Survey teams that map farmland, quarries and building sites need a twin-motor fixed-wing unmanned aircraft to carry a downward-looking camera. They work from rough fields with no runway. One person throws the aircraft by hand, and it must come down without damage on stubble or gravel, even if both motors have stopped.

The operator flies a fleet, keeps spares and does its own repairs. A damaged wing, tail or motor must be exchangeable without scrapping the rest. The aircraft travels in an estate car and is put together on site without tools. It flies in dry weather.

It must take equipment that the fleet already owns:

- Battery: 22.2 V, 16 Ah, 185 × 66 × 74 mm, 1.8 kg.
- Camera: body 92 × 122 × 48 mm, lens 62 mm in diameter and 38 mm long, 670 g, looking straight down.
- Autopilot: 76 × 45 × 16 mm, 60 g, sensitive to vibration.

| Target or limit | Value |
|---|---|
| Aircraft a year | 3,000 |
| Payload, camera included | 1 kg |
| Take-off mass with the 670 g camera | 5.0 kg |
| Take-off mass, never above | 5.5 kg |
| Flight time on one battery | 1.5 h |
| Mean electrical draw in cruise at 20 m/s | 200 W |
| Stall speed | at most 13 m/s |
| Manoeuvre and gust load | 3 g at 5.5 kg |
| Wing span | at most 2.2 m |
| Longest piece when packed | at most 1.2 m |
| Field assembly | no tools |
| Landing | no runway; also without power |

## Design

## What the throw, the gust and the car ask

The stall limit sets the wing. A span of 1,960 mm with a 289 mm root chord gives 0.49 m². At 5.0 kg and an assumed lift coefficient of 1.2, stall is √(2 × 49 / (1.225 × 0.49 × 1.2)) = 11.7 m/s.

At 3 g and 5.5 kg each half of the aircraft lifts 3 × 5.5 × 9.81 / 2 = 81 N. About 71 N of that acts outboard of the wing root, 0.40 m out, so the root sees 28 N·m.

The battery holds 22.2 × 16 = 355 Wh. At 200 W, 1.5 h takes 300 Wh, or 85% of it, so the reserve is thin.

## Five choices that fix the layout

| Question | Chosen | Rejected, and why |
|---|---|---|
| Motor position | Tractors ahead of the wing, about 640 mm ahead of the throwing hand | Pushers behind the wing: blades under 300 mm from the hand |
| Wing split | At the fuselage sides; each wing 877 mm long | One-piece wing: 1,960 mm against the 1.2 m limit |
| Tail | V of two panels rising 37.5°: two joints, two servos | Tailplane and fin: a third surface to fit and mend |
| Landing without power | Parachute that drops out of the belly | Parachute through the top: needs a spring or charge to push it out |
| Body | Ribbed foam shells, about 9 litres | Solid foam, about 20 litres: 3.0 kg at 150 kg/m³, against 1.35 kg |

The propellers turn at 257 mm from the centreline. Their 279 mm discs clear the fuselage by about 28 mm.

## A wing that packs short but bends as one

Two carbon joiners, 12 × 700 and 10 × 600 mm, slide through sleeves in the fuselage. If the 12 mm joiner takes the whole root moment, its section modulus of 86 mm³ gives 28,300 / 86 = 330 MPa. I ask for a tube good for 600 MPa.

The joiner ends 350 mm from the centreline. A single tube reaching as far as the spar would be 1,450 mm long and would not pack. A 10 mm spar therefore carries on to 725 mm. Outboard of the joint it sees 14 N·m, or 243 MPa. Two 4 mm plywood ties, 216 mm apart, couple spar to joiner. The outer tie takes about 48 + 13.8 / 0.216 = 112 N, which is 2.8 MPa of bearing, so the foam need not carry the bending across the overlap.

Two hooks at each wing root snap into sprung catches, and one holds each tail panel. Buttons release them. A connector with 40 A contacts mates as the wing slides home.

## Moving the surfaces

Ailerons and ruddervators are separate mouldings on 0.1 mm glass-fibre tape. With an assumed hinge coefficient of 0.5, an aileron at 20 m/s needs 245 Pa × 0.0154 m² × 0.043 m × 0.5 = 0.08 N·m. Bending the tape adds about 0.05 N·m. The servo gives 0.31 N·m on a 21 mm arm, and the horn's lever is about 23.5 mm, so 0.35 N·m reaches the hinge. The ruddervator needs about the same and gets about 0.37 N·m.

The tail servos stay in the fuselage fittings, so no lead crosses the tail joint. A lugged chuck on the servo grips the blade of a dog that turns in the panel's root rib. Each panel sits on two 6 mm carbon tubes. A 16 N air load 163 mm out makes 2.6 N·m, or 78 MPa when the tubes share it.

## Power from one battery to two wings

The motors drive 11 × 7 inch propellers directly. At 550 rpm/V they make 0.0174 N·m/A, so 18 A gives the rated 0.3 N·m. The motors' own two ball bearings carry the propeller. Full throttle takes up to about 35 A a motor for the seconds of the launch, after which the autopilot must hold 18 A.

Each wing has its own 40 A fuse, plug pair and controller. A slow 100 A main fuse lies in the plus lead, taped to the edge of the camera's cradle 25 mm behind the battery's socket; without it nothing would break a short ahead of the wings' fuses. The launch's 2 × 35 = 70 A and the converters' 3 A or so load it to 73%. It has 2.5 times the rating of a wing's fuse, so that it outlasts that one in a short, for the servos and the parachute latch hang on it too. A 5 V, 10 A regulator feeds all five servos, and a separate converter feeds the autopilot. Supply and signal leads run down the fuselage sides. Tail leads pass behind the parachute bay's liners. The pitot hose runs to port.

## Coming down on stubble

A micro servo swings an arm from under the front edge of the belly hatch. The hatch drops into the airstream, tips about a sill and slips off at 25°, and its tether draws out the pack. If the arm carried hatch and pack, some 0.3 kg at 3 g, friction of 0.3 would need 9 N × 0.3 × 0.024 m = 0.06 N·m. The servo gives 0.16 N·m.

Two bridle legs go to the main sleeve and one to a plywood tail spine, so that the aircraft hangs level above its two belly cushions.

## What 3,000 a year allows

This volume pays for moulds. Flat pieces need none, so they are cut.

| Pieces | Material | Process and what it asks |
|---|---|---|
| Fuselage halves, wings, tail, control surfaces, covers, hatches | Bead foam | Steam-fused in vented moulds; walls mostly 3.2 to 3.4 mm, hollows open to a core |
| Belly pads, camera cradle | EVA foam | Hot pressed; hollows open straight up or down |
| Root fittings and ribs, servo housings, controller covers, studs, battery plate | ABS | Injection moulded; draft and cored bosses |
| Hooks, catches, dogs | Acetal | Injection moulded; springs and sliding faces |
| Chucks, tail arms, horns, backplates, strike pins | PA6 | Injection moulded |
| Antenna, hatch and damper plates, bay liners | PC | Die cut from sheet |
| Motor seats, spar ties, frames, deck, latch seat | Birch plywood | Laser cut; tabs locate the frames |
| Link rods | Stainless steel 304 | Wire with rolled threads |
| Distribution board | FR4 | Etched and populated |

Carbon tubes, motors, propellers, controllers, servos, connectors, the main fuse, latches and the packed parachute are bought.

## Building it, and mending it in a shed

1. Glue motor seats, spars and ties into the wings, lay the leads and close the cover panels. Add servo bases and root ribs.
2. Close the tail panels, add their tubes and ribs, and tape on all four surfaces. Fit the aileron servos, motors and controllers.
3. Lay sleeves, frames, latches, cradle and tail leads into one fuselage half and glue on the other.
4. Add root fittings, tail servos and pads, then the avionics rack as one unit.
5. Pack the parachute; fit wings, tail, battery and camera.

Motor, controller and aileron servo come out from outside the wing. The tail servo comes out through the face where the panel mates. Hooks unscrew from their mating faces. Catches sit inside the glued wing ribs and tail fittings and cannot be reached, so a broken one costs that rib or fitting, and perhaps the foam round it. They must be redrawn to unscrew from outside.

## Does it answer the brief?

The model that follows does not yet have the lighter foam, shifted battery seat, folding propellers, lens window, better throwing hold, removable catches and separate feed for servos and autopilot asked for here. All seven hold up its release.

| Target | Verdict |
|---|---|
| 3,000 a year | Not shown: the processes suit it, but mould cycles and the hours of gluing and wiring have to be worked out |
| Thrown by one person | Not shown: the grip is 475 mm behind the balance point, so 5.6 kg pulls the nose down with 26 N·m. A better hold must be found, and throwing speed and thrust set against the stall speed |
| Fleet's equipment | Battery, camera and autopilot have seats to size; how well four damping balls shield the autopilot is to be calculated and measured |
| 5.0 kg with the 670 g camera | Missed: estimate 5.6 kg, to be weighed |
| Never above 5.5 kg | Missed by about 0.1 kg |
| 1 kg payload | Missed within the mass limit. Leaving out the parachute and using a 130 g lighter battery only keeps the mass at about 5.6 kg |
| 1.5 h at 200 W | Thin: it takes 85% of the battery at 200 W, and the excess mass raises the draw; the 200 W at 20 m/s still lacks a drag and efficiency sum; to be tested in flight |
| Stall at most 13 m/s | 12.4 m/s calculated at 5.6 kg; to be tested |
| 3 g at 5.5 kg | Main tubes at 330 MPa or less; joints and foam to be tested |
| Span at most 2.2 m | Met: 1.96 m |
| Longest piece at most 1.2 m | Met: fuselage with pitot tube, 1.07 m |
| No tools in the field | Met: hooks, straps and push latches; the propellers travel on the wings. The bridle's break threads are renewed by hand after a parachute landing: each is tied to a cord loop that stays under its washer, since a thread under the washer itself would take a screwdriver |
| Landing without runway or power | Missed as to damage, since a propeller can break and stubble can reach the lens through its open hole, which needs a window. Descent speed and pad travel are to be worked out; the rest to be tested |

Foam density decides the mass. Everything else, the 20 g main fuse included, weighs about 4.3 kg, so 5.0 kg needs foam of about 80 kg/m³ or less in the same moulds. It must be moulded at 60 kg/m³: 4.3 + 9 × 0.06 = 4.84 kg, which leaves 0.16 kg for the other changes, or 5.2 kg with 1 kg of payload. Such foam is weaker and its beads are larger, so the 3 g test and a moulding trial of the 3.2 mm walls have to be made with it. It also takes weight from behind the balance point, so the battery seat must move aft; whether the battery then clears the cross brace is still to be drawn.

Also open: a propeller stopped upright has only about 20 mm under its tip on flat ground, so a belly landing can break it. Both propellers must be folding ones, sprung back when the motor stops; their room beside nacelle and wing has to be worked out. The launch current is well above the motors' rating, so the heat in their windings has to be worked out. Unplugging the battery is the only hard disconnect, and no fuse guards the battery's own lead; the buyer must say whether its packs may carry one. If the main fuse blows, the autopilot, the servos and the parachute latch go dead with the motors, so the servos' regulator and the autopilot's converter must get their own fused feed from ahead of it. Nothing is sealed against rain.

design.py (build123d, millimetres) builds the pieces and their assembly, and ends with product, the parts list, where each made piece names the folder of its shop programs. Part 1 of 4:

FILE: design.py
"""Sizes are in the aircraft's stations: X aft of the nose, Y to starboard, Z above the floor.
CRAFT turns them into the shop's frame. Sided pieces are drawn for starboard."""
import math
from bisect import bisect
from functools import cache
from itertools import accumulate

from build123d import *


CRAFT = Rot(0, 0, -90)
DRAFT, FINE_DRAFT = 1, 0.6  # degrees: on walls, and in bores and on journals
WALL = 1.8  # of the injection mouldings
GLUE, FIT = 0.1, 0.2  # bond line round what is set in foam; play of what slides or turns in a moulding
SEAM = 0.5  # round hatches
LEAD_IN = 0.5
PILOT, CLEAR = 1.6, 2.2  # holes for 2 mm screws
BOSS = 5
PLY = 3
EDGE = 3.4  # trailing edges: foam fills no thinner wall
SKIN, SHELL = 3.2, 3.4

# ---- Skins. Oval rows: x, half width, bottom, top, fullness above and below, height of the widest line
FUSELAGE = (
    (0, 29, 91, 135, 2.2, 2.2, 112), (5, 44, 81, 146, 2.3, 2.3, 111), (20, 60, 61, 160, 2.5, 2.5, 109),
    (40, 71, 46, 168, 2.6, 2.7, 107), (60, 78, 37, 174, 2.7, 2.8, 106), (100, 88, 27, 180, 2.7, 3, 105),
    (160, 95, 22, 184, 2.7, 3, 105), (240, 99, 23, 185, 2.7, 3, 105), (320, 100, 29, 185, 2.7, 3, 105),
    (400, 99, 24, 182, 2.7, 3, 105), (480, 98, 15, 178, 2.7, 2.9, 105), (540, 96, 10, 176, 2.7, 2.8, 105),
    (600, 91, 10, 173, 2.7, 2.8, 105), (640, 85, 15, 171, 2.7, 2.8, 105), (725, 67, 35, 167, 2.7, 2.8, 106),
    (800, 53, 51, 161, 2.8, 2.8, 108), (860, 43, 63, 156, 3, 2.7, 110), (920, 36, 74, 149, 3.2, 2.6, 112),
    (1000, 28, 87, 139, 3.2, 2.5, 113), (1040, 23, 95, 132, 3, 2.4, 113), (1056, 19, 99, 127, 2.6, 2.3, 113),
    (1066, 12, 104, 122, 2.2, 2.2, 113), (1070, 5, 109, 117, 2, 2, 113))
NACELLE = (
    (190, 32, 138, 200, 2.3, 2.6, 165), (196, 36, 131, 202, 2.3, 3, 158), (210, 40, 124, 205, 2.4, 4, 148),
    (235, 44, 121, 206, 2.4, 5, 143), (270, 47, 121, 203, 2.1, 5, 143), (310, 46, 121, 193, 2, 5, 143),
    (350, 43, 121, 180, 2, 5, 143), (385, 39, 123, 165, 2, 4.5, 143), (405, 33, 128, 156, 2, 4, 143),
    (420, 24, 135, 151, 2, 3, 143))
FRONT_PAD = (
    (20, 30, 60, 100, 2, 2.6, 90), (40, 38, 42, 82, 2, 2.6, 72), (60, 47, 30, 70, 2, 2.6, 60),
    (100, 58, 17, 57, 2, 2.6, 47), (160, 64, 10, 50, 2, 2.6, 40), (220, 64, 8, 48, 2, 2.6, 38),
    (260, 62, 10, 50, 2, 2.6, 40), (280, 58, 16, 54, 2, 2.6, 44), (294, 54, 25, 60, 2, 2.6, 50))
REAR_PAD = (
    (472, 58, 15, 50, 2, 3, 40), (490, 60, 5, 42, 2, 3, 32), (510, 61, 2, 40, 2, 3, 30),
    (555, 61, 0, 40, 2, 3, 30), (585, 60, 0, 40, 2, 3, 30), (603, 58, 6, 44, 2, 3, 34))
# Aerofoil rows: span station, leading edge, trailing edge, base line, thickness
WING = (
    (103, 244, 533, 132, 34), (176, 244, 533, 132, 34), (344, 244, 521, 132, 33), (465, 248, 513, 135.5, 31.5),
    (780, 260, 483, 145, 28), (826, 267, 479, 146.5, 27), (860, 275, 476, 148, 26), (900, 291, 473, 151, 24),
    (940, 319, 471, 156, 20), (960, 346, 471, 161, 16), (975, 384, 470, 166, 11), (980, 422, 467, 170, 7))
TAIL = (
    (0, -86, 144.5, 0, 21), (150, -45, 148, 0, 19), (290, -6.5, 151, 0, 16.5), (320, 7, 152, 0, 15),
    (341, 29, 152, 0, 13), (355, 61, 151.5, 0, 10.5), (364, 96, 150, 0, 8), (369, 126, 147, 0, 6))

# ---- Wing joint
ROOT_Y = WING[0][0]
WING_ROOT = Pos(0, ROOT_Y, 0)  # the mating face; y runs outboard
FACE = 1.2  # walls of the root fittings and ribs
RIB_WIDTH, RIB_END, TENON = 21, 473, 5
MAIN_TUBE, REAR_TUBE = (305, 147), (446, 142.5)  # x, z
JOINERS = ((MAIN_TUBE, 12, 700), (REAR_TUBE, 10, 600))  # place, diameter, length; each sleeve is 2 larger
WING_LOCKS = ((287, 152.3), (418, 148.8))
CONNECTOR, CONNECTOR_HOLES, WELL = (352, 147), 33.3, 3.9  # D-subminiature 7W2, shell A
REAR_SHELL, CUT_OUT = (27.5, 10.7), (28.8, 11.4)  # of shell A to IEC 60807, and its panel cut-out
FLARE = ((0.3, 0, 0), (1.1, 2, 0.65), (3.2, 6, 1))  # a fitting's fillet: growth, stretch, share of the way to the skin
RIM_Y, RIM_Z, RIM_LEAN = -10.5, 128.5, 0.53  # the wing fitting's rim leans in with the shoulder
BALANCE_X = 340  # a third of the chord, 14 ahead of the neutral point
SPAR_X, SPAR_D, SPAR_Y, SPAR_LENGTH = 319.5, 10, 125, 600
TIE_Y, TIE, TIE_RISE = (130, 346), (37.5, 22.8, 4), 2.6  # two plywood ties couple spar and main joiner; the spar lies this far below it at one, above it at the other
SPAR_WAY = Vector(0, TIE_Y[1] - TIE_Y[0], 2 * TIE_RISE).normalized()
SPAR_ROOT = Vector(SPAR_X, TIE_Y[0], MAIN_TUBE[1] - TIE_RISE) + SPAR_WAY * (SPAR_Y - TIE_Y[0])
TIE_X = (MAIN_TUBE[0] + SPAR_X) / 2
PANEL_Y = ROOT_Y + RIB_WIDTH
PANEL = ((253.5, PANEL_Y), (512, PANEL_Y), (501, 344), (493, 455), (451, 455), (436, 955), (353, 955), (329, 940), (301, 900), (285, 860), (269, 780),
         (257.5, 465), (253.5, 344), (253.5, 316), (258, 304), (258, 210), (253.5, 198))  # the cover panel is most of the lower skin
WING_RIBS = (206, 305, 357, 630, 723, 821)  # the first two flank the nacelle

# ---- Hook and catch, about the hook's stem
HOOK_WIDTH, HOOK_STEM, BARB = 5, 2.4, 1.2
HOOK_SUNK, HOOK_FOOT, HOOK_SCREW, HOOK_TOE = 2, 2.6, -5.5, -8  # its foot lies in a well of the mating face, and is screwed from there
CATCH_SEAT, CATCH_THICK, BUTTON, HOOK_PLAY = 5.5, 3, (8, 12.5), 0.4
CATCH_SCREWS = ((-19, -4), (-23.5, -4))
LEAF, LEAF_Z, LEAF_SLIT = 1.1, -5, 1.5  # the catch's spring: thickness, height, and the slit between it and the eye

# ---- Nacelle and propulsion
NACELLE_Y, THRUST_Z, MOUTH, NACELLE_BLEND = 257, 170, 52, 8
SEAT_X, SEAT_THICK, SEAT_R, SEAT_FOOT = 222, 4, 30, 127
CROSS_THICK, CROSS_CIRCLE = 3, 44
MOTOR_D, MOTOR_LENGTH, MOTOR_HOLES = 35, 42, ((12.5, 0), (-12.5, 0), (0, 9.5), (0, -9.5))  # 19 x 25 cross
PROP_SEAT, HUB, PROP_PITCH, PROP_LEAN = 47, 8, 178, 39  # 11 x 7 inch
BLADE = ((6, 8, 5.5), (22, 12, 4.6), (45, 20, 3.6), (70, 24, 3), (95, 21, 2.4), (118, 14, 1.8), (132, 7, 1.3), (139.5, 2.5, 0.9))
ESC, ESC_ROOF, ESC_X, ESC_BRIDGE = (68, 25, 10), 135.5, 278, (275, 338)
ESC_BAY, LEAD_ROOM = ((232, 340), 18), (263, 197)  # ends and half width; rear end and roof of the room for the motor's leads
BELLY_POCKETS = ((262, 295), (315, 328))  # either side of the joiner's ridge
BULLET, PHASE_BULLETS, POWER_BULLETS = (5, 19), (234, 142), (318, 10.5, 131)  # a mated pair in its sleeve; x, z of the three; x, y, z of the two
VENT_X, VENT_HALF, VENT_BELLY, VENT_THICK = (217, 346), 31.5, 121, 1
VENT_SCREWS = tuple((x, y) for x in (251, 336) for y in (-25.5, 25.5))
STUD_D, STUD_LENGTH, STUD_FLANGE = 5.6, 9, (8, 1.2)

# ---- Servos and linkages
SERVO = dict(ends=(-6.5, 22), width=13, height=27, tabs=(7, 9), holes=(-9.2, 24.8))  # 28.5 x 13 x 31.1
MICRO = dict(ends=(-6, 17), width=12, height=22, tabs=(4.5, 6.5), holes=(-8.5, 19.5))
HORN_FOOT, HORN_Z, HORN_SEAT = 0.3, (2.6, 5), 3.3  # a servo's arm or disc above its case: hub, plate, screw
SERVO_ARM, TAIL_ARM, LATCH_ARM = 21, 17, 24
BALL_D, BALL_SEAT, BALL_HEAD, ROD_END = 4.8, 2.6, 2, 11
ROD_D, ROD_THREAD, BALL_HOLE = 1.8, 10, 2.1
BLADE_THICK, HORN_BALL, HORN_BASE, HORN_SCREW, HORN_WEDGE = 3, (-15, 9), (16, 14, 1.5), 3.8, 11.5
TRAY, TRAY_FLOOR, LID = (66, 46), 19.2, (70, 48, 1.2)
SERVO_PAD, SERVO_LINK = (16, 26, 1.5), ((-22.5, -18.5), (-13, 7), (10.2, TRAY_FLOOR))  # foam, squeezed by a third; the lead's connector
TRAY_SERVO, CLAMP_SCREWS, LID_SCREWS = (11, 7.75, 11.7), ((-8, -17.6), (-8, 17.6)), ((-27, 0), (27, 0))
SERVO_X, LEAD_X, DIHEDRAL = 365, 353, 1.7
AILERON_HINGE, AILERON_HORN = ((459, 466), (447, 825)), (477, 521)
RUDDER_HINGE, RUDDER_HORN_X = ((118, 326), (87, 0)), 107
HINGE_GAP, HINGE_BEVEL, END_GAP, TAPE = 1, 33, 1.5, (16, 0.1)  # 2 of the tape bend: 1.2% of strain and 0.05 N m at full throw
AILERON_THROW, RUDDER_THROW = (-22, 28), (-28, 20)

# ---- Tail joint
TAIL_RISE, TAIL_TOE = 37.5, 8
TAIL_ROOT = Pos(0, 0, 113.4) * Rot(TAIL_RISE, 0, 0) * Pos(952, 44.5, 0) * Rot(0, 0, -TAIL_TOE)  # origin on the servo's axis
TAIL_RIB_WIDTH, TAIL_RIB_END, TAIL_RIM = 14, 84, -16
BRIDGE, NOTCH = (23, 17.5), (10, 12.5)  # half length and depth of the rib's bridge and of the notch under it
TAIL_TUBE_D, TAIL_TUBES = 6, ((-52, -40, 65), (62, -24, 100))  # x, inner end, outer end
TAIL_HOLE, TAIL_LOCK = 6.2, (-20, 2.5)
CHUCK_SCREWS, CHUCK_PLATE, DOG_BLADE, JOURNAL, FLATS = 6.3, 1.6, (2.4, 14, 4.2), 7, (4.6, 2.9)
LUG, LUG_GRIP, FLATS_GRIP = 2.2, 0.08, 0.04  # the chuck's lugs spring on to the dog's blade, and the arm is tight on its flats, so that neither has play
DOG_FLANGE = (15, -0.2, -1.4)  # diameter, top, bottom
TAIL_COVER = ((-44, 33), (54, 33), (54, 106), (88, 106), (109, 338), (44, 338), (22, 318), (6, 290), (-44, 100))  # closes the hollow from below
TAIL_WEB = ((5, 30), (70, 340))

# ---- Fuselage. Half outlines: x, half width, corner radius
HATCHES = dict(
    front=dict(seat=162, latch=87, edge=((88, 42, 30), (200, 58, 400), (320, 65.5, 400), (443, 65.5, 20)),
               opening=((100, 36, 6), (200, 52, 200), (322, 61.5, 200), (424, 61.5, 6))),
    rear=dict(seat=160, latch=488, edge=((486, 65, 14), (550, 64, 200), (605, 57, 12)),
              opening=((498, 54.5, 8), (596, 54.5, 8))),
    tail=dict(seat=144, latch=766, edge=((765, 24.5, 8), (862, 24.5, 8)),
              opening=((778, 20, 4), (856, 20, 4))))
LOBE, STRIKE, LATCH, PUSH = 8.5, 23, (12, 9, 16), 2.5  # round the strike; the latch's top under the skin; the latch; its overtravel
HATCH_RIBS = (200, 300, 407)  # under the front hatch
TONGUE = (8, 12, 5)  # of the small hatches: length, half width, thickness
PLATE_THICK = 1.5  # polycarbonate plates
FRAME_X, FRAME_Z, FRAME_Y, BRACE_X, BRACE_FOOT = (290, 320), (70, 157), 72, 294, 128  # the plywood frame round the main sleeve
FLOOR, BATTERY_Z = 44, 55  # under the camera's cradle, and under the battery plate
# The bays in side view, between their bulkheads and under the hatches' ledges and the latches' beams
BAYS = (((22, 0), (616, 0), (616, 156), (596, 156), (498, 153.7), (498, 134.5), (478, 134.5), (478, 149.5), (445, 149.5), (445, 154.6), (414, 154.6),
         (414, 158.2), (97, 155.7), (97, 139.6), (93.05, 139.6), (93.05, 151), (80.95, 151), (80.95, 139.6), (77, 139.6), (77, 154), (22, 154)),
        ((456.5, 158.6), (474.5, 158.6), (474.5, 200), (456.5, 200)),
        ((620, 0), (753, 0), (753, 200), (620, 200)),
        ((757, 0), (811, 0), (811, 63.8), (996, 96.6), (996, 112), (863, 112), (863, 140), (776, 137.7), (776, 120.8), (757, 120.8)))
BATTERY_RIBS, CAMERA_FRAMES, CHUTE_FRAMES = (-82, 16, 84), ((316, 326), (422, 426)), (665, 710)
SIDE_RIBS = ((148, FRAME_Y), (216, FRAME_Y), (FRAME_X[0] + 2, FRAME_Y), (802, 30), (828, 30))  # x, inner edge; the last two lie under the throwing hand
CHUTE_ROOM, CHUTE_LEAN = ((620, 59, 154), (753, 43, 147)), 1  # x, half width, roof; the walls open toward the mouth
LINER, LINER_Z, PACK_PLAY = 0.25, 90, 0.5
LEAD_WAY, LEAD_Z = ((605, 68), (785, 47)), 107  # the leads to the tail pass the frames behind the liners
BOOM_POCKETS = (((867, 886), 21, (111, 143)), ((905, 935.5), 14, (111, 140)))
TAIL_SERVO_ROOM = ((-1, 116), (15.5, 116), (28, 125), (28, 137), (-1, 137))  # y, z
SPINE = ((815, 60), (1035, 99), (1035, 108), (815, 69))
SPINE_EYE, TAIL_LEG_X = (936, 93), 882  # the bridle's tail leg is tied through this eye, and comes out on top here
PEGS = {-1: ((13, 100), (1050, 114)), 1: ((893, 129),)}  # pointing to port, and to starboard
PADS = dict(
    front=dict(rows=FRONT_PAD, edge=((23, 32, 24), (100, 55, 150), (180, 61, 300), (291, 58, 50)),
               seat=((15, 74), (46, 50, 60), (100, 36, 200), (200, 32, 400), (300, 32))),
    rear=dict(rows=REAR_PAD, edge=((475, 56, 36), (600, 56, 24)), seat=((465, 24), (610, 24))))
PAD_WALL, PAD_CELLS = 3.7, ((56, 108), (112, 162), (166, 216), (220, 272), (488, 538), (542, 594))  # the pads are cushions of cells
# Payload and avionics
CAMERA_X, CAMERA_Z, CAMERA, LENS = 374, 84, (92, 122, 48), (62, 38)
BATTERY_X, BATTERY, STRAPS, STRAP = 146, (185, 66, 74), (-14, 50), (20, 1)
BATTERY_PLATE, BATTERY_PLAY, LIP, LIP_HEIGHTS = (199, 78), 0.3, (1.4, 56), (12, 6)  # a lip at each end stops the battery where it balances the aircraft
CRUSH, CAMERA_STRAP_Y = 1, 45  # the cradle's ribs grip the camera by this much; its strap passes beside the lens
DECK_X, DECK_Z, DECK, LEG_Y, TRAY_Z = 547, 104, (94, 108), 35, 46
DECK_SCREWS = tuple((x, y) for x in (-36, 36) for y in (-48.5, 48.5))
DAMPERS = tuple((x, y) for x in (-36, 36) for y in (-27, 27))
DAMPER_GAP, DAMPER_PLATE, DAMPER_NECK = 8, 2, 6
AUTOPILOT, SOCKET_Z, SOCKET_DEPTH = (76, 45, 16), 8, 3
RAIL_PLUG, RAIL_PITCH, SIGNAL_PLUG, SIGNAL_PITCH = (2.6, 7.8, 12), 3.4, (9, 4, 7), 13  # width, height, length
RAIL = ("left supply", "left throttle", "left aileron", "left tail", "radio", "latch", "right tail", "right aileron", "right throttle", "right supply")  # three ways each
SIGNALS = {"telemetry": (-2, -1), "airspeed": (-1, -1), "positioning": (1, -1),
           "camera": (-2, 1), "switch": (-1, 1), "satellite": (0, 1), "board": (2, 1)}  # six ways each: socket, side
BOARD, BOARD_THICK, BOARD_CORNER, SPACER = (80, 60), 1.6, 3, 4
BOARD_HOLES = tuple((x, y) for x in (-36, 36) for y in (-26, 26))
BOARD_PADS = {"battery": ((-33.5, 0), (-33.5, -14)), "right wing": ((-9, 14), (-9, 21)), "left wing": ((-9, -14), (-9, -21)),
              "regulator": ((8, 14), (8, 21))}  # plus, minus
WIRE_HOLES = {"battery": 3, "right wing": 2, "left wing": 2, "regulator": 1.5}
BOARD_PLUG = (33, 0)
RADIO_X = 272
# Units that are held by foam tape: place, size
UNITS = {"Servo regulator": (Pos(DECK_X, LEG_Y + PLY, 68) * Rot(-90, 0, 0), (55, 33, 13)),
         "Positioning receiver": (Pos(DECK_X, -LEG_Y - PLY, 68) * Rot(90, 0, 0), (50, 32, 10)),
         "Airspeed sensor": (Pos(DECK_X - 5, -44.5, DECK_Z + PLY), (22, 18, 8)),
         "Telemetry radio": (Pos(RADIO_X, 0, 32.3 + SHELL) * Rot(0, 0, 90), (55, 30, 12)),
         "Radio receiver": (Pos(863, 0, 125) * Rot(0, -90, 0) * Rot(0, 0, 90), (36, 22, 9))}
SWITCH = (DECK_X - 13, 46, DECK_Z + PLY)
XT90, XT90_PLACE = (21, 11, 21), (294, FRAME_Y - PLY - 5.5, 116.5)  # each half of the battery's connector; its socket is on the starboard side plate
MAIN_FUSE = (Pos(370, 68.5, CAMERA_Z + 18), (60, 13, 10))  # place, size; it is in the battery's plus lead, on the edge of the camera's cradle
XT60, XT60_PLACE = (16, 8, 16), (CAMERA_FRAMES[1][1] + 4, 40, 92)  # each half of a wing's feed connector; its socket is on the back of the camera's cradle
ANTENNAS = ((60, 158, 14), (461, 153.5, 28))  # x, height of the plate, diameter of the well
ANTENNA_PLATE, SMA = (24, 50), 6.35  # SMA bulkhead, 1/4-36
PITOT_Z, PITOT, NIPPLE, ANCHOR = 116, (-3, 33), (2.4, 9), (583, 121)  # the nipple takes a 2 x 4 silicone hose
CHUTE_RISE = 10.6
CHUTE = Pos(616, 0, 30.5) * Rot(0, -CHUTE_RISE, 0)  # the parachute hatch's inner face; x runs aft along it
CHUTE_HATCH, CHUTE_TONGUE, WEAR_PLATE = (0, 153), (137, 162, 24), (0.5, 74, 34)  # ends; ends and width
CHUTE_SILL, CHUTE_SWING = (155.5, -9), 25  # x, z of the edge that the tongue tips on; the angle at which it slips off
CHUTE_PUSH = 0.35  # the hatch can be pressed this far in, so that the latch arm passes under its wear plate
BRIDLE_X, BRIDLE_Y, BRIDLE_D = 24, 66.8, 1.5  # where the legs leave the bay, and the front ones enter beside the front hatch
LATCH_X, LATCH_Z, LATCH_SWEEP, LATCH_SLOT, LATCH_SEAT = -9, -0.45, -6.2, 4.5, (9.3, 32)  # the servo's top; its arm's room and way in; half sizes of its seat


# ======================================================================== Drawing aids

ON_FACE = (Align.CENTER, Align.CENTER, Align.MIN)


def slope(degrees):
    return math.tan(math.radians(degrees))


def block(x, y, z):
    """A box between three pairs of limits."""
    return Solid.make_box(x[1] - x[0], y[1] - y[0], z[1] - z[0], Plane((x[0], y[0], z[0])))


def about(half, middle=0):
    return (middle - half, middle + half)


def rod(start, end, d, draft=0):
    """A cylinder, or a cone that narrows from its start by the draft."""
    way = Vector(end) - Vector(start)
    plane = Plane(start, z_dir=way)
    if draft:
        return Solid.make_cone(d / 2, d / 2 - way.length * slope(draft), way.length, plane)
    return Solid.make_cylinder(d / 2, way.length, plane)


def drilled(mouth, way, depth, d):
    """A blind hole with the drill's point."""
    return rod(mouth - way, mouth + way * depth, d) + Solid.make_cone(d / 2, 0, 0.3 * d, Plane(mouth + way * depth, z_dir=way))


def outline(corners, grow=0):
    """A face through corners (u, v) or (u, v, radius)."""
    if sum(a[0] * b[1] - a[1] * b[0] for a, b in zip(corners, [*corners[1:], corners[0]])) < 0:
        corners = corners[::-1]
    points, turns = [Vector(c[0], c[1]) for c in corners], []
    for k, corner in enumerate(corners):
        here, radius = points[k], corner[2] if len(corner) > 2 else 0
        back, on = (points[k - 1] - here).normalized(), (points[(k + 1) % len(points)] - here).normalized()
        half = math.acos(max(-1, back.dot(on))) / 2
        crown = here + (back + on).normalized() * (radius / math.sin(half) - radius) if radius else None
        turns.append((here + back * (radius / math.tan(half)), crown, here + on * (radius / math.tan(half))))
    edges = []
    for (start, crown, end), following in zip(turns, turns[1:] + turns[:1]):
        if crown is not None:
            edges.append(Edge.make_three_point_arc(start, crown, end))
        if (following[0] - end).length > 1e-6:
            edges.append(Edge.make_line(end, following[0]))
    face = Face(Wire(edges).offset_2d(grow) if grow else Wire(edges))
    return face if face.normal_at().Z > 0 else -face


def oblong(u, v, radius=0):
    return outline([(u[0], v[0], radius), (u[1], v[0], radius), (u[1], v[1], radius), (u[0], v[1], radius)])


def symmetric(half, grow=0):
    """An outline from its starboard corners."""
    return outline([*half, *((c[0], -c[1], *c[2:]) for c in reversed(half))], grow)


def inset(half, wall):
    """Such starboard corners, a wall further in."""
    ends = {0: wall, len(half) - 1: -wall}
    return [(x + ends.get(k, 0), y - wall, radius - wall) for k, (x, y, radius) in enumerate(half)]


def prism(face, axis, start, end, draft=0):
    """The face drawn along an axis, narrowing by the draft. Its u, v are y, z for "X"; x, z for "Y"; x, y for "Z"."""
    plane = {"X": Plane.YZ.offset(start), "Y": Plane.XZ.offset(-start), "Z": Plane.XY.offset(start)}[axis]
    length = (start - end) if axis == "Y" else (end - start)
    way = Vector(0, 0, abs(length))
    solid = Solid.extrude_taper(face, way, draft) if draft else Solid.extrude(face, way)
    return plane.location * (solid if length > 0 else solid.mirror(Plane.XY))


def groove(start, end, d, depth=30):
    """A round-topped channel for a tube along Y, open downward."""
    way = Vector(end) - Vector(start)
    profile = outline([(-d / 2, -depth), (d / 2, -depth), (d / 2, d / 2, d / 2), (-d / 2, d / 2, d / 2)])
    return Plane(start, x_dir=(-1, 0, 0), z_dir=way).location * Solid.extrude(profile, (0, 0, way.length))


def pointing(point, way):
    """The place of a screw whose shank points along way."""
    return Plane(point, z_dir=-Vector(way)).location


def port(place):
    """The port twin of a starboard place, for a piece that is symmetric or mirrored about its own XZ plane."""
    plane = Plane(place)
    return Plane(*(Vector(v.X, -v.Y, v.Z) for v in (plane.origin, plane.x_dir, plane.z_dir))).location


def mirrored(shape):
    with BuildPart() as twin:
        add(shape)
        mirror(about=Plane.XZ, mode=Mode.REPLACE)
    return twin.part


# ======================================================================== Skins

@cache
def even(rows, count):
    """Rows at even steps, on curves that pass through the given ones and never overshoot them."""
    steps = [math.hypot(b[0] - a[0], max(abs(v - u) for u, v in zip(a[1:4], b[1:4]))) for a, b in zip(rows, rows[1:])]
    rates = [[(v - u) / h for u, v in zip(a, b)] for a, b, h in zip(rows, rows[1:], steps)]
    slopes = [rates[0], *([2 * p * q / (p + q) if p * q > 0 else 0 for p, q in zip(a, b)] for a, b in zip(rates, rates[1:])), rates[-1]]
    out = []
    for i in range(count):
        s, k = i * sum(steps) / (count - 1), 0
        while k < len(steps) - 1 and s > steps[k]:
            s, k = s - steps[k], k + 1
        t, h = s / steps[k], steps[k]
        out.append([(1 + 2 * t) * (1 - t) ** 2 * a + t * (1 - t) ** 2 * h * p + t * t * (3 - 2 * t) * b + t * t * (t - 1) * h * q
                    for a, b, p, q in zip(rows[k], rows[k + 1], slopes[k], slopes[k + 1])])
    return out


def row_at(rows, station):
    fine = even(rows, 400)
    k = min(max(bisect([r[0] for r in fine], station), 1), len(fine) - 1)
    share = (station - fine[k - 1][0]) / (fine[k][0] - fine[k - 1][0])
    return [a + (b - a) * share for a, b in zip(fine[k - 1], fine[k])]


def shrunk(rows, wall):
    """The rows of the hollow inside an oval skin."""
    return tuple((x, half - wall, low + wall, high - wall, *shape) for x, half, low, high, *shape in rows)


def oval(x, half, low, high, above, below, mid):
    """A superelliptic section across X."""
    edges, turns = [], [k * math.pi / 400 for k in range(401)]
    for rise, power in ((high - mid, above), (low - mid, below)):
        fine = [Vector(x, half * math.copysign(abs(math.cos(t)) ** (2 / power), math.cos(t)),
                       mid + rise * round(math.sin(t), 12) ** (2 / power)) for t in turns]
        run = [0, *accumulate((b - a).length for a, b in zip(fine, fine[1:]))]
        spots = [(bisect(run, s := run[-1] * k / 11) - 1, s) for k in range(1, 11)]
        points = [fine[0], *(fine[i] + (fine[i + 1] - fine[i]) * ((s - run[i]) / (run[i + 1] - run[i])) for i, s in spots), fine[-1]]
        ways = [Vector(0, 0, way * rise).normalized() * (run[-1] / 11) for way in (1, -1)]
        edges.append(Edge.make_spline(points, ways, parameters=list(range(12)), scale=False))
    return Wire(edges)


@cache
def oval_body(rows, count):
    return Solid.make_loft([oval(*row) for row in even(rows, count)])


def clark(u, thick, edge):
    """Height of the flat-bottomed wing section at u squared of the chord; u is negative on the underside."""
    if u < 0:
        return thick * 0.298 * max(1 + u / 0.548, 0) ** 2.5
    return thick * (1 - u * u) * (0.298 + u * (2.16 - 0.68 * (1 - u) ** 2.5)) + edge * u ** 6


def naca(u, thick, edge):
    """The same for the symmetric tail section."""
    p = u * u
    half = thick * 5 * (0.2969 * abs(u) - 0.126 * p - 0.3516 * p ** 2 + 0.2843 * p ** 3 - 0.1036 * p ** 4)
    return math.copysign(half + edge / 2 * p ** 3, u)


FOIL_STEPS = (-1, -0.87, -0.73, -0.59, -0.46, -0.34, -0.23, -0.14, -0.065, 0, 0.065, 0.14, 0.23, 0.34, 0.46, 0.59, 0.73, 0.87, 1)


def foil_points(shape, lead, trail, base, thick, grow=0, end=None, edge=EDGE):
    """Points (x, z) round an aerofoil that is grown all round, and cut off square at end."""
    def at(u):
        return Vector(lead + (trail - lead) * u * u, base + shape(u, thick, edge))
    last = 1 if end is None else math.sqrt((end - lead) / (trail - lead))
    points = []
    for step in FOIL_STEPS:
        way = (at(min(step * last + 1e-4, 1)) - at(max(step * last - 1e-4, -1))).normalized()
        point = at(step * last) + Vector(-way.Y, way.X) * grow
        points.append((at(last).X + grow if abs(step) == 1 else point.X, point.Y))
    return points


def foil_wire(points, stations):
    """The closed section through points (x, z), each at its span station."""
    stations = stations if isinstance(stations, list) else [stations] * len(points)
    spots = [Vector(x, y, z) for (x, z), y in zip(points, stations)]
    return Wire([Edge.make_spline(spots, parameters=list(FOIL_STEPS)), Edge.make_line(spots[-1], spots[0])])


def foil_band(shape, row, end, *levels):
    """A short aerofoil body through levels (span station, growth)."""
    return Solid.make_loft([foil_wire(foil_points(shape, *row[1:], grow, end), y) for y, grow in levels], ruled=True)


@cache
def foil_body(shape, rows, count):
    return Solid.make_loft([foil_wire(foil_points(shape, *row[1:]), row[0]) for row in even(rows, count)])


def foil_pockets(body, plan, webs):
    """The hollows of a flying surface: inside its cover's plan and between its webs, up to the upper skin."""
    return [body & prism(face, "Z", -50, 250) for face in (outline(plan, -SHELL) - webs).faces()]


def foil_height(shape, rows, x, y, side):
    """Height of the upper (1) or lower (-1) skin."""
    _, lead, trail, base, thick = row_at(rows, y)
    return base + shape(side * math.sqrt((x - lead) / (trail - lead)), thick, EDGE)


def fuselage_skin():
    return oval_body(FUSELAGE, 60)


def in_fuselage(point):
    _, half, low, high, above, below, mid = row_at(FUSELAGE, point.X)
    rise, power = (high - mid, above) if point.Z > mid else (low - mid, below)
    return abs(point.Y / half) ** power + ((point.Z - mid) / rise) ** power < 1


def to_fuselage(root, x, z, most):
    """How far the fuselage's skin lies inboard of a point on a mating face."""
    near, far = 0, most
    for _ in range(14):
        middle = (near + far) / 2
        near, far = (near, middle) if in_fuselage((root * Pos(x, -middle, z)).position) else (middle, far)
    return far


def flank(x, z, lift):
    """A point just off the starboard skin."""
    _, half, low, high, above, below, mid = row_at(FUSELAGE, x)
    rise, power = (high - mid + lift, above) if z > mid else (low - mid - lift, below)
    return x, (half + lift) * (1 - ((z - mid) / rise) ** power) ** (1 / power), z


def shoulder(x, y, lift):
    """A point just over the upper skin."""
    _, half, _, high, above, _, mid = row_at(FUSELAGE, x)
    return x, y, mid + (high - mid + lift) * (1 - abs(y / (half + lift)) ** above) ** (1 / above)


def crown(x):
    return row_at(FUSELAGE, x)[3]


# ======================================================================== Places

def hinge_place(shape, rows, ends, side):
    """A hinge on the upper (1) or lower (-1) skin: y along it, x aft along the skin, z out of the skin; and its length."""
    start, end = (Vector(x, y, foil_height(shape, rows, x, y, side) - side * 0.6) for x, y in ends)
    x, y, _ = (start + end) / 2
    aft = Vector(2, 0, foil_height(shape, rows, x + 1, y, side) - foil_height(shape, rows, x - 1, y, side))
    out = aft.cross(end - start)
    return Plane(start, x_dir=(end - start).cross(out), z_dir=out).location, (end - start).length


def horn_depth(shape, rows, x, y):
    """From the horn's seat to the backplate's."""
    return foil_height(shape, rows, x, y, 1) - foil_height(shape, rows, x, y, -1) - 0.9


AILERON, AILERON_LENGTH = hinge_place(clark, WING, AILERON_HINGE, 1)
RUDDER, RUDDER_LENGTH = hinge_place(naca, TAIL, RUDDER_HINGE, -1)  # in the tail root's frame, from the tip inward
RUDDER_TAPED = RUDDER_LENGTH - TAIL_RIB_WIDTH - 2
BALL_SIDE = BLADE_THICK / 2 + BALL_SEAT
ON_HORN = Pos(HORN_BALL[0], -BALL_SIDE, HORN_BALL[1]) * Rot(90, 0, 0)
WING_HORN = Pos(*AILERON_HORN, foil_height(clark, WING, *AILERON_HORN, -1) + 0.4) * Rot(180 + DIHEDRAL, 0, 0)
WING_BACKPLATE = WING_HORN * Pos(0, 0, -horn_depth(clark, WING, *AILERON_HORN))
ARM_Y = BRIDGE[1] + 0.1  # the tail arm's inner face
RUDDER_HORN = (RUDDER_HORN_X, ARM_Y + BLADE_THICK + BALL_SEAT + BALL_SIDE)
TAIL_HORN = Pos(*RUDDER_HORN, foil_height(naca, TAIL, *RUDDER_HORN, 1) - 0.4) * Rot(0, 5, 0)
TAIL_BACKPLATE = TAIL_HORN * Pos(0, 0, -horn_depth(naca, TAIL, *RUDDER_HORN))
BAY_Y = AILERON_HORN[1] + BALL_SIDE - TRAY_SERVO[0] - HORN_Z[1] - BALL_SEAT
BAY = Pos(SERVO_X, BAY_Y, row_at(WING, BAY_Y)[3]) * Rot(DIHEDRAL, 0, 0) * Rot(0, 0, 90)  # x outboard, y forward
WING_SERVO = BAY * Plane(TRAY_SERVO, x_dir=(0, -1, 0), z_dir=(1, 0, 0)).location
WING_ARM = WING_SERVO * Rot(0, 0, 90)
CLAMP_Z = TRAY_SERVO[2] - SERVO["width"] / 2
TAIL_SERVO = TAIL_ROOT * Rot(-90, 0, 0)
TAIL_CRANK = TAIL_SERVO * Pos(0, 0, ARM_Y) * Rot(0, 0, -90)
LINKS = ((WING_ARM * Pos(SERVO_ARM, 0, HORN_Z[1] + BALL_SEAT), WING_HORN * ON_HORN),
         (TAIL_CRANK * Pos(TAIL_ARM, 0, BLADE_THICK + BALL_SEAT), TAIL_ROOT * TAIL_HORN * ON_HORN))  # each rod's two balls
LOCKS = (*((WING_ROOT * Pos(x, 0, z), 1) for x, z in WING_LOCKS), (TAIL_ROOT * Pos(TAIL_LOCK[0], 0, TAIL_LOCK[1]), -1))  # place; the hook points outboard (1) or inboard
SEAT = Plane((SEAT_X, NACELLE_Y, THRUST_Z), x_dir=(0, 0, 1), z_dir=(-1, 0, 0)).location  # x up, z forward
MOTOR = SEAT * Pos(0, 0, CROSS_THICK) * Rot(0, 0, 45)
PROPELLER = SEAT * Pos(0, 0, CROSS_THICK + PROP_SEAT) * Rot(0, 0, -PROP_LEAN)
CROSS_HOLES = tuple(SEAT * Rot(0, 0, 45 + 90 * k) * Pos(CROSS_CIRCLE / 2, 0, 0) for k in range(4))
VENT = Pos(0, NACELLE_Y, VENT_BELLY)
VENT_STUDS = tuple(VENT * Pos(x, y, VENT_THICK) * Rot(180, 0, 0) for x, y in VENT_SCREWS)
DECK_PLACE = Pos(DECK_X, 0, DECK_Z)
DECK_STUDS = tuple(DECK_PLACE * Pos(x, y, 0) for x, y in DECK_SCREWS)
PILOT_PLACE = DECK_PLACE * Pos(0, 0, PLY + DAMPER_GAP + DAMPER_PLATE)
RAIL_SOCKETS = {name: Plane((AUTOPILOT[0] / 2 - SOCKET_DEPTH, (k - (len(RAIL) - 1) / 2) * RAIL_PITCH, SOCKET_Z), x_dir=(0, 1, 0), z_dir=(1, 0, 0)).location for k, name in enumerate(RAIL)}
SIGNAL_SOCKETS = {(k, way): Plane((k * SIGNAL_PITCH, way * (AUTOPILOT[1] / 2 - SOCKET_DEPTH), SOCKET_Z), x_dir=(-way, 0, 0), z_dir=(0, way, 0)).location
                  for k in range(-2, 3) for way in (-1, 1)}
BOARD_PLACE = Pos(DECK_X, 0, TRAY_Z + PLY + SPACER)
ANCHOR_STUD = Pos(ANCHOR[0], ROOT_Y - to_fuselage(WING_ROOT, *ANCHOR, 30) - 4, ANCHOR[1]) * Rot(-90, 0, 0)
LATCH_SERVO = CHUTE * Pos(LATCH_X, 0, LATCH_Z) * Rot(0, 0, 90) * Rot(180, 0, 0)  # it lies across, ahead of the hatch
LATCH_CRANK = LATCH_SERVO * Rot(0, 0, 90)
LATCH_SEAT_Z = LATCH_Z + MICRO["tabs"][0] - PLY
CHUTE_TAPER = (CHUTE_ROOM[0][1] - CHUTE_ROOM[1][1]) / (CHUTE_ROOM[1][0] - CHUTE_ROOM[0][0])
PHASE_PLACES = tuple(Pos(PHASE_BULLETS[0], NACELLE_Y + y, PHASE_BULLETS[1]) for y in (-7, 0, 7))
POWER_PLACES = tuple(Pos(POWER_BULLETS[0], NACELLE_Y + y, POWER_BULLETS[2]) * Rot(0, 90, 0) for y in about(POWER_BULLETS[1]))
FEED = Plane(XT60_PLACE, x_dir=(0, 1, 0), z_dir=(0, 0, -1)).location


def tie_place(y, rise):
    """The inner tie is the outer one turned over."""
    return Plane((TIE_X, y + rise * TIE[2] / 2, MAIN_TUBE[1]), x_dir=(1, 0, 0), z_dir=(0, -rise, 0)).location


def liner_place(way):
    """On the parachute bay's starboard (1) or port (-1) wall; x runs aft, y up."""
    x, half, _ = CHUTE_ROOM[0]
    wall = Plane((x, way * half, LINER_Z), x_dir=(1, -way * CHUTE_TAPER, 0), z_dir=(-way * CHUTE_TAPER, -1, -way * slope(CHUTE_LEAN)))
    return wall.location * Pos(0, 0, -LINER if way < 0 else 0)


def strike_place(hatch):
    return Pos(hatch["latch"], 0, crown(hatch["latch"]))


def stud_hole():
    return [rod((0, 0, 1), (0, 0, -STUD_LENGTH - 0.3), STUD_D + GLUE), rod((0, 0, 5), (0, 0, -STUD_FLANGE[1]), STUD_FLANGE[0] + 2 * GLUE)]


# ======================================================================== Root fittings and ribs

def wing_rim(z):
    return RIM_Y - (z - RIM_Z) * RIM_LEAN


FAIRINGS = dict(wing=(WING_ROOT, clark, WING[0], None, 5.4, wing_rim), tail=(TAIL_ROOT, naca, TAIL[0], TAIL_RIB_END, EDGE, lambda z: TAIL_RIM))


def fairing_points(kind, grow, stretch):
    _, shape, (_, lead, trail, base, thick), end, edge, _ = FAIRINGS[kind]
    return foil_points(shape, lead - stretch, trail + stretch * (end is None) * 1.5, base, thick, grow, end, edge)


@cache
def fairing(kind, wall=0):
    """A fuselage fitting's outside, or with a wall its inside: it flares from the mating face to the skin, and runs on to its rim."""
    root, rim = FAIRINGS[kind][0], FAIRINGS[kind][5]
    widest, stretch, _ = FLARE[-1]
    depths = [to_fuselage(root, x, z, -rim(z) - 1.8) - 0.3 for x, z in fairing_points(kind, widest, stretch)]
    wires = [foil_wire(fairing_points(kind, grow - wall, longer), [-share * d - (wall and FACE) for d in depths])
             for grow, longer, share in FLARE]
    foot = fairing_points(kind, widest + 0.25 - wall, stretch)
    wires.append(foil_wire(foot, [rim(z) - bool(wall) for _, z in foot]))
    return Solid.make_loft(wires, ruled=True)


def fairing_pocket(kind, length, flare=0):
    """The seat of a fitting in the foam. Its top flares where the skin would run out to a feather edge."""
    rim, (widest, stretch, _) = FAIRINGS[kind][5], FLARE[-1]
    foot = fairing_points(kind, widest + 0.25 + GLUE, stretch)
    nose = min(foot)[1]
    return Solid.make_loft([foil_wire(foot, [rim(z) for _, z in foot]), foil_wire([(x, z + flare * max(z - nose, 0)) for x, z in foot], length)], ruled=True)


def tube_boss(x, z, d, depth):
    """A socket for a tube behind a mating face (depth is negative inboard): the boss, and its bore."""
    way = math.copysign(1, depth)
    return (rod((x, way, z), (x, depth, z), d + 3.6, DRAFT),
            rod((x, -way, z), (x, depth + way, z), d + FIT, -FINE_DRAFT) + rod((x, 0, z), (x, way, z), d + FIT + 2 * LEAD_IN, 45))


def connector_well(way):
    """The sunk seat of a wing connector, with its two screw bosses: what is added, and what is cut."""
    x, z = CONNECTOR
    holes = about(CONNECTOR_HOLES / 2, x)
    return ([prism(oblong(about(22, x), about(8.6, z), 3), "Y", way, way * (WELL + WALL), DRAFT),
             *(rod((u, way * 5, z), (u, way * 12, z), 5.6, DRAFT) for u in holes)],
            [prism(oblong(about(20.2, x), about(6.8, z), 1.5), "Y", -way, way * WELL, DRAFT),
             prism(oblong(about(CUT_OUT[0] / 2, x), about(CUT_OUT[1] / 2, z), 1.5), "Y", 0, way * 13),
             *(rod((u, 0, z), (u, way * 13, z), 2) for u in holes)])


def hook_well(x, z, way, wall=0):
    """The room for a hook's foot behind a mating face (way is -1 inboard), or with a wall what encloses it."""
    foot = oblong(about(HOOK_WIDTH / 2 + FIT + wall, x), (z + HOOK_TOE - FIT - wall, z + HOOK_STEM / 2 + FIT + wall), wall)
    return prism(foot, "Y", way if wall >= FACE else -way, way * (HOOK_SUNK + HOOK_FOOT + wall), DRAFT)


def hook_seat(x, z, way):
    """The well and the boss that a hook is screwed to; their hollows."""
    below, floor, end = z + HOOK_SCREW, way * (HOOK_SUNK + HOOK_FOOT), way * (HOOK_SUNK + 9)
    return ([hook_well(x, z, way, WALL), rod((x, floor + way, below), (x, end, below), 4.4, DRAFT)],
            [hook_well(x, z, way), rod((x, floor - way, below), (x, end + way, below), PILOT)])


def catch_seat(x, z, way):
    """Behind the face opposite: the hook's tunnel and the pad that the catch is screwed to; their holes."""
    (near, drop), (far, _) = CATCH_SCREWS
    return ([prism(oblong(about(4.4, x), (z - 4.4, z + 3), 1), "Y", way, way * CATCH_SEAT, DRAFT),
             prism(oblong((x + far - 2.3, x + near + 2.3), about(2.3, z + drop), 2), "Y", way, way * CATCH_SEAT, DRAFT)],
            [prism(oblong(about(HOOK_WIDTH / 2 + 0.35, x), (z - HOOK_STEM / 2 - BARB - 0.4, z + HOOK_STEM / 2 + 0.3)), "Y", -way, way * (CATCH_SEAT + 0.5), DRAFT),
             *(rod((x + u, -way, z + v), (x + u, way * (CATCH_SEAT + 1), z + v), PILOT) for u, v in CATCH_SCREWS)])


def button_window(x, z, top):
    return prism(oblong(about(BUTTON[0] / 2 + 0.45, x), about(CATCH_THICK / 2 + 0.45, CATCH_SEAT + CATCH_THICK / 2)), "Z", z + 6, top, -FINE_DRAFT)


@cache
def make_right_wing_fitting():
    with BuildPart() as fitting:
        add(fairing("wing"))
        add(fairing("wing", FACE), mode=Mode.SUBTRACT)
        for (x, z), d, _ in JOINERS:
            boss, bore = tube_boss(x, z, d + 2, -13)
            add(boss)
            add(bore, mode=Mode.SUBTRACT)
        for solid, hollow in (connector_well(-1), *(hook_seat(x, z, -1) for x, z in WING_LOCKS)):
            add(solid)
            add(hollow, mode=Mode.SUBTRACT)
    return fitting.part


def make_left_wing_fitting():
    return mirrored(make_right_wing_fitting())


@cache
def make_right_wing_rib():
    with BuildPart() as rib:
        add(foil_band(clark, WING[0], RIB_END, (0, 0.3), (RIB_WIDTH, 0)))
        add(rod((BALANCE_X, 0, WING[0][3] - 0.2), (BALANCE_X, 14, WING[0][3] - 0.2), 2.8, 2))  # balance mark
        add(foil_band(clark, WING[0], RIB_END, (FACE, -FACE - 0.2), (RIB_WIDTH + 1, -FACE + 0.1)), mode=Mode.SUBTRACT)
        for (x, z), d, _ in JOINERS:
            boss, bore = tube_boss(x, z, d, RIB_WIDTH - TENON - 0.5)
            add(boss)
            add(bore, mode=Mode.SUBTRACT)
        for solid, hollow in (connector_well(1), *(catch_seat(x, z, 1) for x, z in WING_LOCKS)):
            add(solid)
            add(hollow, mode=Mode.SUBTRACT)
        add([button_window(x, z, z + 40) for x, z in WING_LOCKS], mode=Mode.SUBTRACT)
    return rib.part


def make_left_wing_rib():
    return mirrored(make_right_wing_rib())


def servo_window():
    """Where the tail servo drops into its fitting."""
    (front, back), deep = SERVO["holes"], SERVO["tabs"][1]
    return prism(oblong((front - 3, back + 3), about(SERVO["width"] / 2 + 0.35)), "Y", 1, -deep, DRAFT)


def button_notch():
    return prism(oblong(about(BUTTON[0] / 2 + 0.6, TAIL_LOCK[0]), (7, 18)), "Y", TAIL_RIM - 1, 0.4 - CATCH_SEAT, DRAFT)


@cache
def make_right_tail_fitting():
    deep = SERVO["tabs"][1]
    with BuildPart() as fitting:
        add(fairing("tail"))
        add(fairing("tail", FACE), mode=Mode.SUBTRACT)
        for x, _, _ in TAIL_TUBES:
            boss, bore = tube_boss(x, 0, TAIL_TUBE_D, TAIL_RIM + 0.5)
            add(boss)
            add(bore, mode=Mode.SUBTRACT)
        for x, way in zip(SERVO["holes"], (-1, 1)):  # a sunk bracket and a boss for each of the servo's tabs
            add(prism(oblong(sorted((x - way * 2.3, x + way * 4.8)), about(4.5)), "Y", -1, -deep - WALL, DRAFT))
            add(rod((x, -deep - 1, 0), (x, TAIL_RIM + 0.3, 0), 4.2, DRAFT))
            add(rod((x, 0, 0), (x, TAIL_RIM - 1, 0), PILOT), mode=Mode.SUBTRACT)
        solid, hollow = catch_seat(*TAIL_LOCK, -1)
        add(solid)
        add([*hollow, button_notch(), servo_window()], mode=Mode.SUBTRACT)
    return fitting.part


def make_left_tail_fitting():
    return mirrored(make_right_tail_fitting())


def tail_rib_reach(grow=0):
    """What the tail rib takes of the panel: a band, wider at the bridge."""
    half, deep = BRIDGE
    edge = [(-120, -5), (170, -5), (170, TAIL_RIB_WIDTH), (half + 2, TAIL_RIB_WIDTH, 2), (half, deep, 1), (-half, deep, 1),
            (-half - 2, TAIL_RIB_WIDTH, 2), (-120, TAIL_RIB_WIDTH)]
    return prism(outline(edge, grow), "Z", -30, 30)


def chuck_notch():
    half, deep = NOTCH
    return prism(symmetric([(-1, half + 0.3), (deep, half)]).rotate(Axis.Z, 90), "Z", -30, 30)


@cache
def make_right_tail_rib():
    half, deep = NOTCH
    swept = row_at(TAIL, 6)  # the nose leans with the leading edge
    with BuildPart() as rib:
        loft([Face(foil_wire(foil_points(naca, *row[1:], grow, TAIL_RIB_END), y))
              for row, y, grow in ((TAIL[0], 0, 0.3), (swept, BRIDGE[1] + 1, 0))], ruled=True)
        add(tail_rib_reach(), mode=Mode.INTERSECT)
        hollow = foil_band(naca, swept, TAIL_RIB_END, (FACE, -FACE - 0.1), (BRIDGE[1] + 1, -FACE + 0.2))
        bridge = prism(symmetric([(0, half + 0.3 + WALL), (deep + WALL, half + WALL)]).rotate(Axis.Z, 90), "Z", -30, 30)
        add(hollow - bridge, mode=Mode.SUBTRACT)
        add(rod((0, deep + 1, 0), (0, BRIDGE[1], 0), JOURNAL + 4, DRAFT))  # the dog's bearing
        add([chuck_notch(), rod((0, deep + DOG_FLANGE[1], 0), (0, BRIDGE[1] + 0.5, 0), JOURNAL + FIT, FINE_DRAFT)], mode=Mode.SUBTRACT)
        add(prism(oblong(about(0.8, TAIL_TUBES[1][0]), about(6.9)), "Y", 1, TAIL_RIB_WIDTH - 0.5, DRAFT))  # ties the rear socket to both walls
        for x, _, _ in TAIL_TUBES:
            boss, bore = tube_boss(x, 0, TAIL_TUBE_D, TAIL_RIB_WIDTH)
            add(boss)
            add(bore, mode=Mode.SUBTRACT)
        solid, holes = hook_seat(*TAIL_LOCK, 1)
        add(solid)
        add(holes, mode=Mode.SUBTRACT)
    return rib.part


def make_left_tail_rib():
    return mirrored(make_right_tail_rib())


def make_hook():
    """x runs out through the mating face; the barb points down."""
    top, grip, back = HOOK_STEM / 2, CATCH_SEAT + CATCH_THICK + HOOK_PLAY, -HOOK_SUNK - HOOK_FOOT
    with BuildPart() as hook:
        with BuildSketch(Plane.XZ):
            add(outline([(back, top, 1), (back, HOOK_TOE), (-HOOK_SUNK, HOOK_TOE), (-HOOK_SUNK, -top, 0.8), (grip, -top),
                         (grip, -top - BARB), (grip + 0.7, -top - BARB), (grip + 4.4, 0), (grip + 4.4, top, 0.4)]))
        extrude(amount=HOOK_WIDTH / 2, both=True)
        add(rod((back - 1, 0, HOOK_SCREW), (-HOOK_SUNK, 0, HOOK_SCREW), CLEAR), mode=Mode.SUBTRACT)
    return hook.part


def make_catch():
    """An eye for the hook, under a button: pressing it drops the eye's sill below the barb. The leaf passes under the eye and holds its far side."""
    (near, drop), (far, _) = CATCH_SCREWS
    sill, eye, (wide, high), (under, over) = -HOOK_STEM / 2 - 0.05, HOOK_WIDTH / 2 + 0.6, BUTTON, about(LEAF / 2, LEAF_Z)
    with BuildPart() as catch:
        with BuildSketch(Plane.XZ) as profile:
            add(oblong((near, eye), (under, over)))
            with Locations(((near + far) / 2, drop)):
                SlotCenterToCenter(near - far, 5)
            fillet(profile.vertices().filter_by_position(Axis.X, near + 1, 0), 0.6)  # the leaf's root
            add(oblong(about(eye + 2), (under, 5), 0.8))
            add(oblong(about(wide / 2), (4, high), 1))
            with Locations((-eye, over + LEAF_SLIT / 2)):
                SlotOverall(4 * eye, LEAF_SLIT, mode=Mode.SUBTRACT)
            add(oblong(about(eye), (sill, 2.8)), mode=Mode.SUBTRACT)  # its top meets the hook, which stops the button
            with Locations(*CATCH_SCREWS):
                Circle(CLEAR / 2, mode=Mode.SUBTRACT)
        extrude(amount=CATCH_THICK / 2, both=True)
    return catch.part


# ======================================================================== Wings and tail

def hinge_cut(length):
    """What a control surface and its gaps take out of the fixed foam, in the hinge's frame."""
    return block((-HINGE_GAP, 120), (-END_GAP, length + END_GAP), (-40, 30))


def tape_seat(length):
    return block(about(TAPE[0] / 2 + 0.2), (-END_GAP / 2, length + END_GAP / 2), (0, 10))


def surface_blank(length):
    """The control surface's share of the skin, bevelled so that it can swing away from the tape."""
    return prism(outline([(HINGE_GAP, 30), (HINGE_GAP, -1), (HINGE_GAP + 30 * slope(HINGE_BEVEL), -31), (110, -31), (110, 30)]), "Y", 0, length)


def horn_seats(horn, backplate):
    long, wide, _ = HORN_BASE
    return [horn * block(about(long / 2 + 0.2), about(wide / 2 + 0.2), (0, 5)),
            backplate * Rot(0, -HORN_WEDGE, 0) * block(about(long / 2 + 0.3), about(wide / 2 - 1), (-5, 0)),
            *(horn * rod((0, y, 1), (0, y, -20), 4) for y in about(HORN_SCREW))]

def vent_profile(low, high):
    """The controller cover's side view between two heights over the belly; its nose turns up with the nacelle."""
    front, back = VENT_X[0] - 2, VENT_X[1] + 2
    return outline([(front, low + 3.6), (234, low, 120), (back, low), (back, high), (234, high, 120), (front, high + 3.6)])


def vent_outline(grow=0):
    return symmetric([(VENT_X[0], VENT_HALF, 4), (VENT_X[1], VENT_HALF, 12)], grow)


def nacelle_mouth():
    return rod((NACELLE[0][0] - 60, NACELLE_Y, THRUST_Z), (SEAT_X, NACELLE_Y, THRUST_Z), MOUTH)


def arch(radius, foot):
    return outline([(-radius, foot), (radius, foot), (radius, THRUST_Z + radius, radius), (-radius, THRUST_Z + radius, radius)])


def controller_bay(roof):
    return prism(oblong(ESC_BAY[0], about(ESC_BAY[1], NACELLE_Y), 5), "Z", 100, roof)


def belly_hollows():
    """Either side of the controller's bay; and behind it, open to it, where the slack of its leads lies."""
    end, half = ESC_BAY[0][1], ESC_BAY[1]
    inside = Pos(0, NACELLE_Y, 0) * oval_body(shrunk(NACELLE[2:9], SHELL + 1), 14)
    return [(inside & block((end + 10, 398), about(60, NACELLE_Y), (100, 140))) + block((ESC_BRIDGE[1], end + 11), about(13, NACELLE_Y), (126.5, 140)),
            *(inside & block(x, about(15, NACELLE_Y + way * (half + 19)), (126, 140)) for x in BELLY_POCKETS for way in (-1, 1))]


@cache
def wing_foam():
    """Wing and nacelle as one, with the root's tenon and the hollows that wing and cover panel share."""
    root, behind, half, (end, roof) = PANEL_Y, SEAT_X + SEAT_THICK, ESC_BAY[1], LEAD_ROOM
    inboard = Pos(0, NACELLE_Y, 0)
    with BuildPart() as foam:
        add(foil_body(clark, WING, 40))
        add(inboard * oval_body(NACELLE, 20))
        fillet(foam.edges(Select.NEW), NACELLE_BLEND)
        add([block((200, RIB_END + 0.8), (90, root), (100, 200)), block((RIB_END, 560), (90, ROOT_Y + 0.3), (100, 200))], mode=Mode.SUBTRACT)
        add(foil_band(clark, WING[0], RIB_END, (root - TENON, -FACE - 0.15), (root + 1, -FACE)))
        add([nacelle_mouth(),
             inboard * prism(arch(SEAT_R + GLUE, 100), "X", SEAT_X, behind + GLUE),  # slot for the motor seat
             inboard * prism(arch(SEAT_R - 3, 100), "X", behind, behind + 14),  # room for the motor's leads, and the cooling air's way
             inboard * prism(outline([(-half, 100), (half, 100), (half, roof, 12), (-half, roof, 12)]), "X", behind + 13, end),
             controller_bay(ESC_ROOF),
             VENT * (prism(vent_outline(0.2), "Z", -20, 20) & prism(vent_profile(-15, VENT_THICK), "Y", -40, 40))], mode=Mode.SUBTRACT)
        add([place * hole for place in VENT_STUDS for hole in stud_hole()], mode=Mode.SUBTRACT)
    return foam.part


@cache
def panel_room(grow=0):
    """The cover panel's share of the wing: the lower skin, with the nacelle's belly."""
    level = [(y, base + 9) for y, _, _, base, _ in WING[2:10]]
    below = prism(outline([(PANEL_Y, level[0][1]), *level, (level[-1][0], 100), (PANEL_Y, 100)]), "X", 250, 520)
    return (below & prism(outline(PANEL, grow), "Z", 90, 180)) - Pos(0, 0, SKIN) * foil_body(clark, WING, 40)


def wing_pockets():
    """Beams stay round the joiners, a web behind the spar, and a boss round the servo."""
    ((main, _), main_d, _), ((rear, _), rear_d, _) = JOINERS
    front, back, ribs = main - main_d / 2 - 3.5, SPAR_X + SPAR_D / 2 + 3.5, WING_RIBS
    webs = [oblong((front, back), (ROOT_Y, ribs[0])), oblong((front, back), ribs[1:3]), oblong((SPAR_X - 1, back), (ribs[2], ribs[-2])),
            oblong((back - SHELL, back), ribs[-2:]),
            oblong(about(rear_d / 2 + 3.5, rear), (ROOT_Y, ribs[1])), *(oblong((240, 520), (y, y + SHELL)) for y in ribs),
            oblong(about(LID[1] / 2 + SHELL, SERVO_X), about(LID[0] / 2 + SHELL, BAY_Y))]
    nacelle = Pos(0, NACELLE_Y, 0) * oval_body(shrunk(NACELLE[2:8], SHELL), 14) & block((LEAD_ROOM[0] - 1, 378), about(60, NACELLE_Y), (140, 220))
    return [*foil_pockets(Pos(0, 0, -SKIN) * foil_body(clark, WING, 40), PANEL, webs), nacelle]


def wing_channels():
    """For the joiners, the spar with its ties, and the leads; the cover panel closes them."""
    x, z = CONNECTOR
    leads = [(about(16, x), (110, 135)), ((x - 20, LEAD_X + 3), about(6, WING_RIBS[0])), (about(3, LEAD_X), (NACELLE_Y, BAY_Y))]
    return [*(groove((u, 110, v), (u, length / 2 + 0.3, v), d + FIT, 20) for (u, v), d, length in JOINERS),
            groove(SPAR_ROOT - SPAR_WAY * 0.3, SPAR_ROOT + SPAR_WAY * (SPAR_LENGTH + 3), SPAR_D + GLUE, 20),
            *(block(about(TIE[0] / 2 + GLUE, TIE_X), about(TIE[2] / 2 + GLUE, y), (120, MAIN_TUBE[1] + TIE[1] / 2 + GLUE)) for y in TIE_Y),
            *(block(*notch, (120, z + 7)) for notch in leads)]


@cache
def make_right_wing():
    with BuildPart() as wing:
        add(wing_foam())
        add(panel_room(GLUE), mode=Mode.SUBTRACT)
        for hollows in (wing_pockets(), wing_channels()):
            add(hollows, mode=Mode.SUBTRACT)
        add([BAY * prism(oblong(about(TRAY[0] / 2 + GLUE), about(TRAY[1] / 2 + GLUE), 4), "Z", -2, TRAY_FLOOR + LID[2], DRAFT / 2),
             AILERON * hinge_cut(AILERON_LENGTH), AILERON * tape_seat(AILERON_LENGTH)], mode=Mode.SUBTRACT)
    return wing.part


def make_left_wing():
    return mirrored(make_right_wing())


@cache
def make_right_cover_panel():
    with BuildPart() as panel:
        add(wing_foam())
        add(panel_room(), mode=Mode.INTERSECT)
        add([controller_bay(150), BAY * prism(oblong(about(LID[0] / 2 + FIT), about(LID[1] / 2 + FIT), 5), "Z", -5, 8)], mode=Mode.SUBTRACT)
        spans = ((TIE_Y[0] + TIE[2], TIE_Y[1] - TIE[2]), (PANEL_Y, JOINERS[1][2] / 2))
        add([block(about(d / 2, x), span, (WING[0][3] + 2, z - d / 2 - FIT / 2)) for ((x, z), d, _), span in zip(JOINERS, spans)])  # ridges guide the joiners in
        add(block(ESC_BRIDGE, about(ESC_BAY[1] + 4, NACELLE_Y), about(SHELL, ESC_ROOF)))  # the controller hangs under this
        add(controller_bay(ESC_ROOF), mode=Mode.SUBTRACT)
        add(belly_hollows(), mode=Mode.SUBTRACT)
    return panel.part


def make_left_cover_panel():
    return mirrored(make_right_cover_panel())


@cache
def make_right_aileron():
    with BuildPart() as aileron:
        add(foil_body(clark, WING, 40))
        add(AILERON * surface_blank(AILERON_LENGTH), mode=Mode.INTERSECT)
        add([AILERON * tape_seat(AILERON_LENGTH), *horn_seats(WING_HORN, WING_BACKPLATE)], mode=Mode.SUBTRACT)
    return aileron.part


def make_left_aileron():
    return mirrored(make_right_aileron())


def tail_tube_bores(start):
    return [rod((x, start, 0), (x, end + 0.5, 0), TAIL_TUBE_D + GLUE) for x, _, end in TAIL_TUBES]


def arm_pocket():
    return prism(oblong(about(16), (8, 29), 5), "Z", -5.5, 20)


def tail_cover_room(grow=0):
    return prism(outline(TAIL_COVER, grow), "Z", -20, 0) - Pos(0, 0, SKIN) * foil_body(naca, TAIL, 24)
